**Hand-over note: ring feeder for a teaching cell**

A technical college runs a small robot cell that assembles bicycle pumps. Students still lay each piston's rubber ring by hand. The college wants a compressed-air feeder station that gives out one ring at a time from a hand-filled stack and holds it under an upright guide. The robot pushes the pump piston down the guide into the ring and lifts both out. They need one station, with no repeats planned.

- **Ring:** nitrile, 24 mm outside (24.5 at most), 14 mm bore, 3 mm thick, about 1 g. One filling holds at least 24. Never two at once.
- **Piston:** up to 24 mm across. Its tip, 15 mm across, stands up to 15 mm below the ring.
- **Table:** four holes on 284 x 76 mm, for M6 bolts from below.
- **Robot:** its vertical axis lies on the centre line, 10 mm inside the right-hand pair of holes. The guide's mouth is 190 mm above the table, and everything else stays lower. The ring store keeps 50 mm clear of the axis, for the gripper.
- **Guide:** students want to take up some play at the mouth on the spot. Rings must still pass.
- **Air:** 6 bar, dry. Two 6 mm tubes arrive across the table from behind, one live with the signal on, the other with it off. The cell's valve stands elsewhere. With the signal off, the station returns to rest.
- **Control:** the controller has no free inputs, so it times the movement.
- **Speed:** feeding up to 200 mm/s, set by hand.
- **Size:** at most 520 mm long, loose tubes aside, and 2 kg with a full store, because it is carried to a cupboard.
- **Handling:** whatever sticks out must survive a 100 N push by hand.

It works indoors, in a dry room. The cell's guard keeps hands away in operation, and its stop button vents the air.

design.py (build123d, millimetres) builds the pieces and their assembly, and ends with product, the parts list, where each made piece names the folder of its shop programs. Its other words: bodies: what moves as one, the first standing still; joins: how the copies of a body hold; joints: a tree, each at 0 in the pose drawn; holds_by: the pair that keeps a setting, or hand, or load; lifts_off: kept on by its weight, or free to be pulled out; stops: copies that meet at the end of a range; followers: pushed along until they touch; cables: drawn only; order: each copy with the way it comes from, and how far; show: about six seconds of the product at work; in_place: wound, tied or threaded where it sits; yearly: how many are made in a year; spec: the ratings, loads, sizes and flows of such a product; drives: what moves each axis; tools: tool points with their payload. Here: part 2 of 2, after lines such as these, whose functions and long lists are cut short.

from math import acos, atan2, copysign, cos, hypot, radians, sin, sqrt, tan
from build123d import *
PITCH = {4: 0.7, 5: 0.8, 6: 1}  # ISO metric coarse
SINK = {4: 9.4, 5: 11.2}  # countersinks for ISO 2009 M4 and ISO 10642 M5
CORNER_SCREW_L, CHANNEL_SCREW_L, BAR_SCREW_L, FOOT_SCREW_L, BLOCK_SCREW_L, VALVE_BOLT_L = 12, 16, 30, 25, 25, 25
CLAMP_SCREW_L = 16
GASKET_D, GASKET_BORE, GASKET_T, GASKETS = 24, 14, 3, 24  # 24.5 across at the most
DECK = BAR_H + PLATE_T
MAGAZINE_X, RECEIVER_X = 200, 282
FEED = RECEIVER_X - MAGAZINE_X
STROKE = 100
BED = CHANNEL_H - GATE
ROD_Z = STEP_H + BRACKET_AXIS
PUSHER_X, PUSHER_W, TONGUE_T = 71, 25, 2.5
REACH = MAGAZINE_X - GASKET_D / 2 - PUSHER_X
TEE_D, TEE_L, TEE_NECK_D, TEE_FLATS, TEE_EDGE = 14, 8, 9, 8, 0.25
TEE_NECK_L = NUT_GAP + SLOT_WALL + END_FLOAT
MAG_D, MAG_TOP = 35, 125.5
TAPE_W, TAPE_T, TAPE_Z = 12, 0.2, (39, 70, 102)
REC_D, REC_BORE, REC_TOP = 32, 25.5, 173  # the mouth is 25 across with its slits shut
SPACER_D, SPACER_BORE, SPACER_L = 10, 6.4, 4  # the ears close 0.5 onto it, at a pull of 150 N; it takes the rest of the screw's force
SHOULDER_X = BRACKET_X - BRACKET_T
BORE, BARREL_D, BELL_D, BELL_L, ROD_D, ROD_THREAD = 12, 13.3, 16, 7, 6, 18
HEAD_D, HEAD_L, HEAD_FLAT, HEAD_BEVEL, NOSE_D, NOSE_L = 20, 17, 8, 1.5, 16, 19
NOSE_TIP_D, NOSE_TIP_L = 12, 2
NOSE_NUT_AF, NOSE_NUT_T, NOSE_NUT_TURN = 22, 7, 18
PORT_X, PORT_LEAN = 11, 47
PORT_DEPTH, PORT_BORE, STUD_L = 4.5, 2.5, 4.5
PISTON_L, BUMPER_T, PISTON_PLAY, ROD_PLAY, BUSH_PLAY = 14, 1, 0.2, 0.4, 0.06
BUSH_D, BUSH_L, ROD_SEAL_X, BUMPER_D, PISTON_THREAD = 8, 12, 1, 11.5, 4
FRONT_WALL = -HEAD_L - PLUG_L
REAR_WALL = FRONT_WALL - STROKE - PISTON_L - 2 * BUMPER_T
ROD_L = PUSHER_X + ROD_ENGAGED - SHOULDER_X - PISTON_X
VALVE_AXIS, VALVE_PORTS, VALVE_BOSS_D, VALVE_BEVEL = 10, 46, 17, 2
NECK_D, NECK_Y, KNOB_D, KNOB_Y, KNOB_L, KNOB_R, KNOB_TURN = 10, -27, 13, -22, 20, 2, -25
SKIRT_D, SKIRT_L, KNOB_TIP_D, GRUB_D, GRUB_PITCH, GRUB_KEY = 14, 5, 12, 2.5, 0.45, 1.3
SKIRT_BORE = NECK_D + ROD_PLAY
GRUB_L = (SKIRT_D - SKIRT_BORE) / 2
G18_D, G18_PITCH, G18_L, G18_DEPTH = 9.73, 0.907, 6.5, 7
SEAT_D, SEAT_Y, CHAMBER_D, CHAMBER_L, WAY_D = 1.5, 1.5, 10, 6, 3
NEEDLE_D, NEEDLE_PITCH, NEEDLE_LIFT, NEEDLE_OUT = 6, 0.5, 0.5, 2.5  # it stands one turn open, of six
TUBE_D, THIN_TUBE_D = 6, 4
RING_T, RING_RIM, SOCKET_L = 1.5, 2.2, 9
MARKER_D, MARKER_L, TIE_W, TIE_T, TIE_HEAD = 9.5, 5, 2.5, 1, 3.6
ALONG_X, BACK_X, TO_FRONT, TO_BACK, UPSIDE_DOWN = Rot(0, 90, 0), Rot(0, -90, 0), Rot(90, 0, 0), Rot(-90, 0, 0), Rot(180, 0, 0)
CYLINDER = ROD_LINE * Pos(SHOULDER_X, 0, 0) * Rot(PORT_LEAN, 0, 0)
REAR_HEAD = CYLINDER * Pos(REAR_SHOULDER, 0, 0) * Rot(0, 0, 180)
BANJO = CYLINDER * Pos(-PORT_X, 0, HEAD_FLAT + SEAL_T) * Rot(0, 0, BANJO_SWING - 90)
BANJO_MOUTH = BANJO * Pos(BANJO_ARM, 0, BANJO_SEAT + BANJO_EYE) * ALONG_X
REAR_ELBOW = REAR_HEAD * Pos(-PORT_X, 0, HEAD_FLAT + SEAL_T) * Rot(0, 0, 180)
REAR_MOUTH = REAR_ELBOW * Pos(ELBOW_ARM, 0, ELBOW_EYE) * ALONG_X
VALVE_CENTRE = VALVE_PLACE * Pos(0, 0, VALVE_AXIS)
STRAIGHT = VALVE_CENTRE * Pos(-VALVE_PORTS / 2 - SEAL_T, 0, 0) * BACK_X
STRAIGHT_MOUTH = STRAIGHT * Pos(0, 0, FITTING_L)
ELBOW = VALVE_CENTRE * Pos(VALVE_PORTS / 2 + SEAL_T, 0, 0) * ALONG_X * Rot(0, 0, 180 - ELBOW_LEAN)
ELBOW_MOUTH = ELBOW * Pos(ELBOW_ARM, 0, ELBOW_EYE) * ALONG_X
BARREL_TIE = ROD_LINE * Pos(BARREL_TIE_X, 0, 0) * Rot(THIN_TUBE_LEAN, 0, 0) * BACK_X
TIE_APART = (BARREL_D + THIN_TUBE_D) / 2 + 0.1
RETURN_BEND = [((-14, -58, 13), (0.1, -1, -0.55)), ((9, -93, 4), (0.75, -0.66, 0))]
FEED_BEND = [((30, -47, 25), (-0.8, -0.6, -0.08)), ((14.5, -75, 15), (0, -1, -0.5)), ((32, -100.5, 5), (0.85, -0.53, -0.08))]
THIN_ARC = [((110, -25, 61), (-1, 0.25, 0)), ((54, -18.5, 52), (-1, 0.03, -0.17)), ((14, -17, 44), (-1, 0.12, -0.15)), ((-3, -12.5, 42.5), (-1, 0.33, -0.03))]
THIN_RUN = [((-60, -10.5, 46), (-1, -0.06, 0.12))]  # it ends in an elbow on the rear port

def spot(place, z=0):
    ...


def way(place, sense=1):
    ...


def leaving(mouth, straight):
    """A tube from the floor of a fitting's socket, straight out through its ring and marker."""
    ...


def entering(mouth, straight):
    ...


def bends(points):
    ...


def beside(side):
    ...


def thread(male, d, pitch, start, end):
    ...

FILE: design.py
def copies(name, count, first=1):
    return [f"{name}-{k}" for k in range(first, count + 1)]


def screwed_in(port, seal, *fitting):
    return [{"put": put, "from": way(port), "travel": 15} for put in ([seal], list(fitting))]


def unit(name, finish, material, grams, *threads):
    return {"bought": name, "finish": finish, "material": material, "grams": grams, "threads": list(threads)}


AIR_CYLINDER = "pneumatic cylinder ISO 6432, double acting, 12 mm bore x 100 mm stroke, rod lengthened by 13 with 18 of thread, 10 bar"
REGULATOR = "one-way flow regulator, needle valve G1/8, 10 bar"
STRAIGHT_NAME, BANJO_NAME = "push-in straight fitting G1/8 for 6 mm tube", "push-in banjo fitting M5 for 6 mm tube"
ELBOW_NAME, REAR_ELBOW_NAME = "push-in swivel elbow G1/8 for 4 mm tube", "push-in swivel elbow M5 for 4 mm tube"
WHITE, BLACK, BLUE, TUBE_BLUE = "#f1e9dc plastic", "#262324 plastic", "#4f93b0 plastic", "#3f9fc6 plastic"
ANODISED = "#252323 paint"  # black anodising
ACETAL, NBR = "acetal (POM)", "rubber NBR"
PORT_THREAD = thread(False, 5, PITCH[5], (-PORT_X, 0, HEAD_FLAT), (-PORT_X, 0, HEAD_FLAT - PORT_DEPTH))
M5_STUD = thread(True, 5, PITCH[5], (0, 0, 0), (0, 0, -STUD_L))
G18_STUD = thread(True, G18_D, G18_PITCH, (0, 0, 0), (0, 0, -G18_L))
CYLINDER_FIXED = ["Cylinder barrel-1", "Cylinder front head-1", "Cylinder rear head-1", "Rod bush-1", "Rod seal-1", "Bumper-1", "Bumper-2"]
CYLINDER_MOVING = ["Piston rod-1", "Piston-1", "Piston seal-1", "Piston seal-2"]
STACK = copies("Gasket", GASKETS, 2)
UP, DOWN, FRONT, BACK, RIGHT = [0, 0, 1], [0, 0, -1], [0, -1, 0], [0, 1, 0], [1, 0, 0]
HAND = 100  # N, on whatever stands out
SHUT, WIDE_OPEN = 360 * NEEDLE_LIFT / NEEDLE_PITCH, -360 * NEEDLE_OUT / NEEDLE_PITCH

product = {
    "name": "Pneumatic part feeder station",
    "yearly": 1,  # a one-off for a teaching cell
    "pieces": {
        "Base plate": {"folder": "base_plate", "material": "aluminium 5052-H32", "finish": "aluminium"},
        "End bar": {"folder": "end_bar", "material": "aluminium 6061-T6", "finish": "aluminium"},
        "Middle bar": {"folder": "middle_bar", "material": "aluminium 6061-T6", "finish": "aluminium"},
        "Channel": {"folder": "channel", "material": ACETAL, "finish": BLACK},
        "Rod coupling": {"folder": "rod_coupling", "material": "brass C360", "finish": "brass", "threads": [thread(False, ROD_D, PITCH[6], (0, 0, 0), (0, 0, TEE_NECK_L + TEE_L))]},
        "Pusher": {"folder": "pusher", "material": ACETAL, "finish": WHITE},
        "Magazine block": {"folder": "magazine_block", "material": ACETAL, "finish": WHITE},
        "Magazine tube": {"folder": "magazine_tube", "material": ACETAL, "finish": WHITE},
        "Cap": {"folder": "cap", "material": ACETAL, "finish": BLUE},
        "Receiver block": {"folder": "receiver_block", "material": ACETAL, "finish": WHITE},
        "Receiver tube": {"folder": "receiver_tube", "material": ACETAL, "finish": BLACK},
        "Band clamp": {"folder": "band_clamp", "material": "steel DC01", "finish": "#3d7790 paint"},
        "Cylinder barrel": unit(AIR_CYLINDER, "stainless steel", "stainless steel 304", 28),
        "Cylinder front head": unit(AIR_CYLINDER, ANODISED, "aluminium 6061-T6", 18, PORT_THREAD, thread(True, NOSE_D, 1.5, (0, 0, 0), (NOSE_L - NOSE_TIP_L, 0, 0))),
        "Cylinder rear head": unit(AIR_CYLINDER, ANODISED, "aluminium 6061-T6", 21, PORT_THREAD),
        "Rod bush": unit(AIR_CYLINDER, "bronze", "sintered bronze", 2),
        "Rod seal": unit(AIR_CYLINDER, "black rubber", NBR, 0.2),
        "Bumper": unit(AIR_CYLINDER, "black rubber", NBR, 0.1),
        "Piston": unit(AIR_CYLINDER, "brass", "brass C360", 8, thread(False, PISTON_THREAD, PITCH[4], (0, 0, 0), (0, 0, PISTON_L))),
        "Piston seal": unit(AIR_CYLINDER, "black rubber", NBR, 0.2),
        "Piston rod": unit(AIR_CYLINDER, "stainless steel", "stainless steel 303", 40, thread(True, ROD_D, PITCH[6], (0, 0, ROD_L - ROD_THREAD), (0, 0, ROD_L)),
                           thread(True, PISTON_THREAD, PITCH[4], (0, 0, 0), (0, 0, PISTON_L))),
        "Foot bracket": unit("foot mounting for an ISO 6432 cylinder of 12 mm bore, 4 mm plated steel", "zinc steel", "mild steel S235", 46),
        "Nose nut": unit("cylinder nose nut M16x1.5, 22 across flats", "blackened steel", "mild steel S235", 12, thread(False, NOSE_D, 1.5, (0, 0, 0), (0, 0, NOSE_NUT_T))),
        "Rod nut": {"bought": "ISO4035 M6", "finish": "zinc steel"},
        "Regulator body": unit(REGULATOR, "#242121 paint", "aluminium A380", 52, thread(False, NEEDLE_D, NEEDLE_PITCH, (0, NECK_Y, VALVE_AXIS), (0, -SEAT_Y - CHAMBER_L, VALVE_AXIS)),
                               *[thread(False, G18_D, G18_PITCH, (side * VALVE_PORTS / 2, 0, VALVE_AXIS), (side * (VALVE_PORTS / 2 - G18_DEPTH), 0, VALVE_AXIS)) for side in (-1, 1)]),
        "Check washer": unit(REGULATOR, "black rubber", NBR, 0.1),
        "Needle": unit(REGULATOR, "brass", "brass C360", 7, thread(True, NEEDLE_D, NEEDLE_PITCH, (0, 0, 2 * CHAMBER_L), (0, 0, -NECK_Y))),
        "Regulator knob": unit(REGULATOR, "#1c1717 plastic", "PA6", 3, thread(False, GRUB_D, GRUB_PITCH, (0, SKIRT_D / 2, SKIRT_L / 2), (0, SKIRT_BORE / 2, SKIRT_L / 2))),
        "Knob screw": unit(REGULATOR, "stainless steel", "stainless steel 304", 0.06, thread(True, GRUB_D, GRUB_PITCH, (0, 0, 0), (0, 0, -GRUB_L))),
        "Regulator pin": unit(REGULATOR, "stainless steel", "stainless steel 304", 0.06),
        "Straight fitting": unit(STRAIGHT_NAME, "nickel", "brass C360", 11, G18_STUD),
        "Straight fitting ring": unit(STRAIGHT_NAME, "#6fa8d6 plastic", ACETAL, 0.2),
        "Elbow stud": unit(ELBOW_NAME, "nickel", "brass C360", 9, G18_STUD),
        "Elbow body": unit(ELBOW_NAME, BLACK, "PBT-GF30", 2.5),
        "Elbow ring": unit(ELBOW_NAME, "#6fa8d6 plastic", ACETAL, 0.1),
        "Rear elbow stud": unit(REAR_ELBOW_NAME, "nickel", "brass C360", 2.5, M5_STUD),
        "Rear elbow body": unit(REAR_ELBOW_NAME, BLACK, "PBT-GF30", 2.5),
        "Rear elbow ring": unit(REAR_ELBOW_NAME, "#6fa8d6 plastic", ACETAL, 0.1),
        "Banjo bolt": unit(BANJO_NAME, "nickel", "brass C360", 6, M5_STUD),
        "Banjo body": unit(BANJO_NAME, BLACK, "PBT-GF30", 3),
        "Banjo ring": unit(BANJO_NAME, "#6fa8d6 plastic", ACETAL, 0.2),
        "Regulator sealing ring": unit("nylon sealing ring G1/8", BLACK, "PA6", 0.07),
        "Cylinder sealing ring": unit("nylon sealing ring M5", BLACK, "PA6", 0.03),
        "Tube marker": unit("cable marker sleeve for 6 mm", "#e8d020 plastic", "PVC", 0.3),
        "Tube tie": unit("cable tie 2.5 x 100", BLACK, "PA6", 0.2),
        "Barrel tie": unit("cable tie 2.5 x 140", BLACK, "PA6", 0.3),
        "Tape band": unit("PVC adhesive tape 12 mm", BLUE, "PVC", 0.4),
        "Gasket": unit("flat pump gasket 24 x 14 x 3", "black rubber", NBR, 1.1),
        "Corner screw": unit(f"slotted countersunk screw ISO 2009 M4x{CORNER_SCREW_L}", "zinc steel", "bolt steel 23MnB4", 1.4, thread(True, 4, PITCH[4], (0, 0, 2 - SINK[4] / 2), (0, 0, -CORNER_SCREW_L))),
        "Channel screw": {"bought": f"ISO10642 M5x{CHANNEL_SCREW_L}", "finish": "zinc steel"},
        "Bar screw": {"bought": f"ISO10642 M5x{BAR_SCREW_L}", "finish": "zinc steel"},
        "Foot screw": {"bought": f"ISO4762 M5x{FOOT_SCREW_L}", "finish": "zinc steel"},
        "Block screw": {"bought": f"ISO4762 M6x{BLOCK_SCREW_L}", "finish": "blackened steel"},
        "Clamp spacer": unit(f"steel spacer {SPACER_D} x {SPACER_BORE} x {SPACER_L}", "blackened steel", "free-cutting steel 11SMnPb30", 1.5),
        "Clamp screw": {"bought": f"ISO4762 M6x{CLAMP_SCREW_L}", "finish": "blackened steel"},
        "Regulator bolt": {"bought": f"ISO4017 M4x{VALVE_BOLT_L}", "finish": "zinc steel"},
    },
    "bodies": {
        "frame": [],
        "pusher": CYLINDER_MOVING + ["Rod nut-1", "Rod coupling-1", "Pusher-1"],
        "fed gasket": ["Gasket-1"],
        "stack": STACK,
        "knob": ["Needle-1", "Regulator knob-1", "Knob screw-1"],
    },
    "joins": [
        ["Magazine tube-1", "Magazine block-1", "press"],
        ["Receiver tube-1", "Receiver block-1", "press"],
        ["Band clamp-1", "Receiver tube-1", "clamp"],
        ["Cap-1", "Magazine tube-1", "rests"],
        ["Cylinder barrel-1", "Cylinder front head-1", "crimp"],
        ["Cylinder barrel-1", "Cylinder rear head-1", "crimp"],
        ["Rod bush-1", "Cylinder front head-1", "press"],
        ["Regulator knob-1", "Needle-1", "press"],
        ["Regulator pin-1", "Regulator body-1", "press"],
        ["Straight fitting ring-1", "Straight fitting-1", "snap"],
        ["Banjo body-1", "Banjo bolt-1", "press"],  # it swivels stiffly on two O-rings, as each elbow does on its stud
        ["Banjo ring-1", "Banjo body-1", "snap"],
        *[[f"{elbow} {part}-1", f"{elbow} body-1", "snap"] for elbow in ("Elbow", "Rear elbow") for part in ("stud", "ring")],
        ["Barrel tie-1", "Cylinder barrel-1", "tie"],
        *[[band, "Magazine tube-1", "tie"] for band in copies("Tape band", len(TAPE_Z))],  # adhesive tape, wound on and stuck to itself
        *[[upper, lower, "rests"] for lower, upper in zip(STACK, STACK[1:])],
    ],
    "joints": [
        {"name": "feed", "type": "slide", "on": "frame", "moves": "pusher", "at": [SHOULDER_X, 0, DECK + ROD_Z], "axis": RIGHT, "range": [FEED - STROKE, FEED]},
        {"name": "gasket", "type": "slide", "on": "frame", "moves": "fed gasket", "at": [MAGAZINE_X, 0, DECK + BED], "axis": RIGHT, "range": [0, FEED], "lifts_off": True},
        {"name": "stack", "type": "slide", "on": "frame", "moves": "stack", "at": [MAGAZINE_X, 0, DECK + BED + GASKET_T], "axis": UP, "range": [-GASKET_T, 0]},
        {"name": "throttle", "type": "screw", "on": "frame", "moves": "knob", "at": spot(VALVE_CENTRE), "axis": way(VALVE_CENTRE * TO_BACK), "pitch": NEEDLE_PITCH,
         "range": [WIDE_OPEN, SHUT], "holds_by": ["Needle-1", "Regulator body-1"]},  # an O-ring inside the bought unit seals and brakes the captive needle
    ],
    "stops": [
        {"joint": "feed", "at": FEED, "between": ["Piston-1", "Bumper-1"]},
        {"joint": "feed", "at": FEED - STROKE, "between": ["Piston-1", "Bumper-2"]},
        {"joint": "throttle", "at": SHUT, "between": ["Needle-1", "Regulator body-1"]},
    ],
    # The stack lies on the lowest gasket, then on the pusher's tongue, and drops when the tongue has gone back
    "followers": [{"joint": "stack", "between": ["Gasket-2", "Gasket-1", "Pusher-1"], "toward": -1}],
    # At 6 bar the 12 mm bore gives 68 N out and 51 N back; the seals' friction leaves 60 and 45
    "drives": [{"joint": "feed", "by": ["Cylinder barrel-1", "Piston rod-1"], "rated": 45, "peak": 60, "speed": 200, "brake": False}],
    "tools": [{"on": "Pusher-1", "at": [PUSHER_X + REACH, 0, DECK + BED + TONGUE_T / 2], "payload_kg": 0.005}],
    # Supply: air at 6 bar, 1.4 litres of free air for ten cycles; no electric rail, sensor or board is on the station.
    # The cell's 24 V, 2 W single-solenoid 5/2 valve feeds both 6 mm tubes, and a restrictor on its exhaust keeps the return under 1 m/s
    #   push:   valve port 4 > 6 mm tube > straight fitting > needle > elbow > 4 mm tube > rear elbow > rear chamber
    #   return: valve port 2 (coil off) > 6 mm tube > banjo > front chamber; the rear chamber vents past the check washer
    # The pusher is open and can nip a finger with 60 N: the cell's guard keeps hands off, and its stop button cuts the coil and vents the air
    # These three are hollow polyurethane air tubes
    "cables": [
        {"d": TUBE_D, "finish": TUBE_BLUE, "through": leaving(BANJO_MOUTH, MARKER_L + 3) + bends(RETURN_BEND) + beside(-1)},
        {"d": TUBE_D, "finish": TUBE_BLUE, "through": leaving(STRAIGHT_MOUTH, MARKER_L + 3) + bends(FEED_BEND) + beside(1)},
        {"d": THIN_TUBE_D, "finish": TUBE_BLUE, "through": leaving(ELBOW_MOUTH, RING_T) + bends(THIN_ARC)
         + [["frame", spot(BARREL_TIE * Pos(TIE_APART, 0)), way(BARREL_TIE)]] + bends(THIN_RUN) + entering(REAR_MOUTH, RING_T + 3)},
    ],
    # Both nuts and the screws in metal go in with medium thread locker; the foot is held against the channel's lugs while its screws are drawn to 1.5 N m
    "order": [
        {"put": ["Base plate-1"]},
        {"put": ["Channel-1"], "from": UP, "travel": 30},
        {"put": copies("Channel screw", 2), "from": DOWN, "travel": 20},
        {"put": ["End bar-1", "End bar-2", "Middle bar-1"], "from": DOWN, "travel": 20},
        {"put": copies("Bar screw", 2), "from": DOWN, "travel": 35},
        {"put": copies("Corner screw", 4), "from": UP, "travel": 20},
        {"group": "drive", "steps": [
            {"put": CYLINDER_FIXED + CYLINDER_MOVING},
            {"put": ["Foot bracket-1"], "from": RIGHT, "travel": 100},
            {"put": ["Nose nut-1"], "from": RIGHT, "travel": 80},
            {"put": ["Rod nut-1"], "from": RIGHT, "travel": 20},
            {"put": ["Rod coupling-1"], "from": RIGHT, "travel": 20},
        ]},
        {"put": ["@drive"], "from": UP, "travel": 40},
        {"put": copies("Foot screw", 2), "from": UP, "travel": 45},
        {"put": ["Pusher-1"], "from": UP, "travel": 20},
        {"group": "magazine", "steps": [
            {"put": ["Magazine block-1"]},
            {"put": ["Magazine tube-1"], "from": UP, "travel": 20},
            {"put": copies("Tape band", len(TAPE_Z)), "in_place": "wound"},
        ]},
        {"put": ["@magazine"], "from": UP, "travel": 35},
        {"group": "receiver", "steps": [
            {"put": ["Receiver block-1"]},
            {"put": ["Receiver tube-1"], "from": UP, "travel": 25},
            {"put": ["Band clamp-1"], "from": UP, "travel": 50},
            {"put": ["Clamp spacer-1"], "from": UP, "travel": 20},
            {"put": ["Clamp screw-1"], "from": BACK, "travel": 20},
        ]},
        {"put": ["@receiver"], "from": UP, "travel": 30},
        {"put": copies("Block screw", 3), "from": FRONT, "travel": 30},
        {"group": "regulator", "steps": [
            {"put": ["Regulator body-1", "Check washer-1", "Needle-1", "Regulator knob-1", "Knob screw-1", "Regulator pin-1"]},
            *screwed_in(STRAIGHT, "Regulator sealing ring-1", "Straight fitting-1", "Straight fitting ring-1"),
            *screwed_in(ELBOW, "Regulator sealing ring-2", "Elbow stud-1", "Elbow body-1", "Elbow ring-1"),
        ]},
        {"put": ["@regulator"], "from": UP, "travel": 30},
        {"put": copies("Regulator bolt", 2), "from": UP, "travel": 30},
        *screwed_in(BANJO, "Cylinder sealing ring-1", "Banjo bolt-1", "Banjo body-1", "Banjo ring-1"),
        *screwed_in(REAR_ELBOW, "Cylinder sealing ring-2", "Rear elbow stud-1", "Rear elbow body-1", "Rear elbow ring-1"),
        {"put": copies("Tube marker", 2), "in_place": "threaded"},
        {"put": copies("Tube tie", 2) + ["Barrel tie-1"], "in_place": "tied"},
        *[{"put": [piece], "from": UP, "travel": 110} for piece in ["Gasket-1"] + STACK],
        {"put": ["Cap-1"], "from": UP, "travel": 20},
    ],
    "show": [
        {"move": {"feed": FEED - STROKE, "throttle": SHUT - 90}, "seconds": 1.5},  # a quarter turn open: 50 mm/s
        {"move": {"feed": 0}, "seconds": 0.4, "steady": True},
        {"move": {"feed": FEED, "gasket": FEED}, "seconds": 1.7, "steady": True},
        {"move": {"feed": FEED - STROKE}, "seconds": 2.3},
    ],
    # It stands by itself; in the cell it is also bolted to the table by its end bars, so that the robot finds it
    "spec": {
        "grams": 1750,
        "work": [{"drive": "feed", "by": "fluid", "out": "feed", "travel": STROKE, "newtons": 5, "rated": 45}],
        "loads": [
            {"joint": "feed", "newtons": 68},
            {"in": "Cylinder barrel-1", "bar": 6},
            {"on": "Cylinder rear head-1", "newtons": HAND, "way": DOWN, "at": spot(REAR_HEAD)},
            {"on": "Magazine tube-1", "newtons": HAND, "way": FRONT, "at": [MAGAZINE_X, MAG_D / 2, DECK + MAG_TOP]},
            {"on": "Receiver tube-1", "newtons": HAND, "way": FRONT, "at": [RECEIVER_X, REC_D / 2, DECK + REC_TOP]},
        ],
        "flows": [
            {"of": "air", "bar": 6, "in": spot(STRAIGHT_MOUTH, -2), "out": spot(ELBOW_MOUTH, -2), "open": {"throttle": WIDE_OPEN}, "shut": {"throttle": SHUT}, "bore": 1},
            {"of": "air", "bar": 6, "in": spot(REAR_MOUTH, -2), "out": spot(CYLINDER * Pos(REAR_WALL + 5, 0, 0)), "bore": 1.5},
            {"of": "air", "bar": 6, "in": spot(BANJO_MOUTH, -2), "out": spot(CYLINDER * Pos(FRONT_WALL - 5, 0, 0), (BORE + ROD_D) / 4), "bore": 0.8},
        ],
    },
}
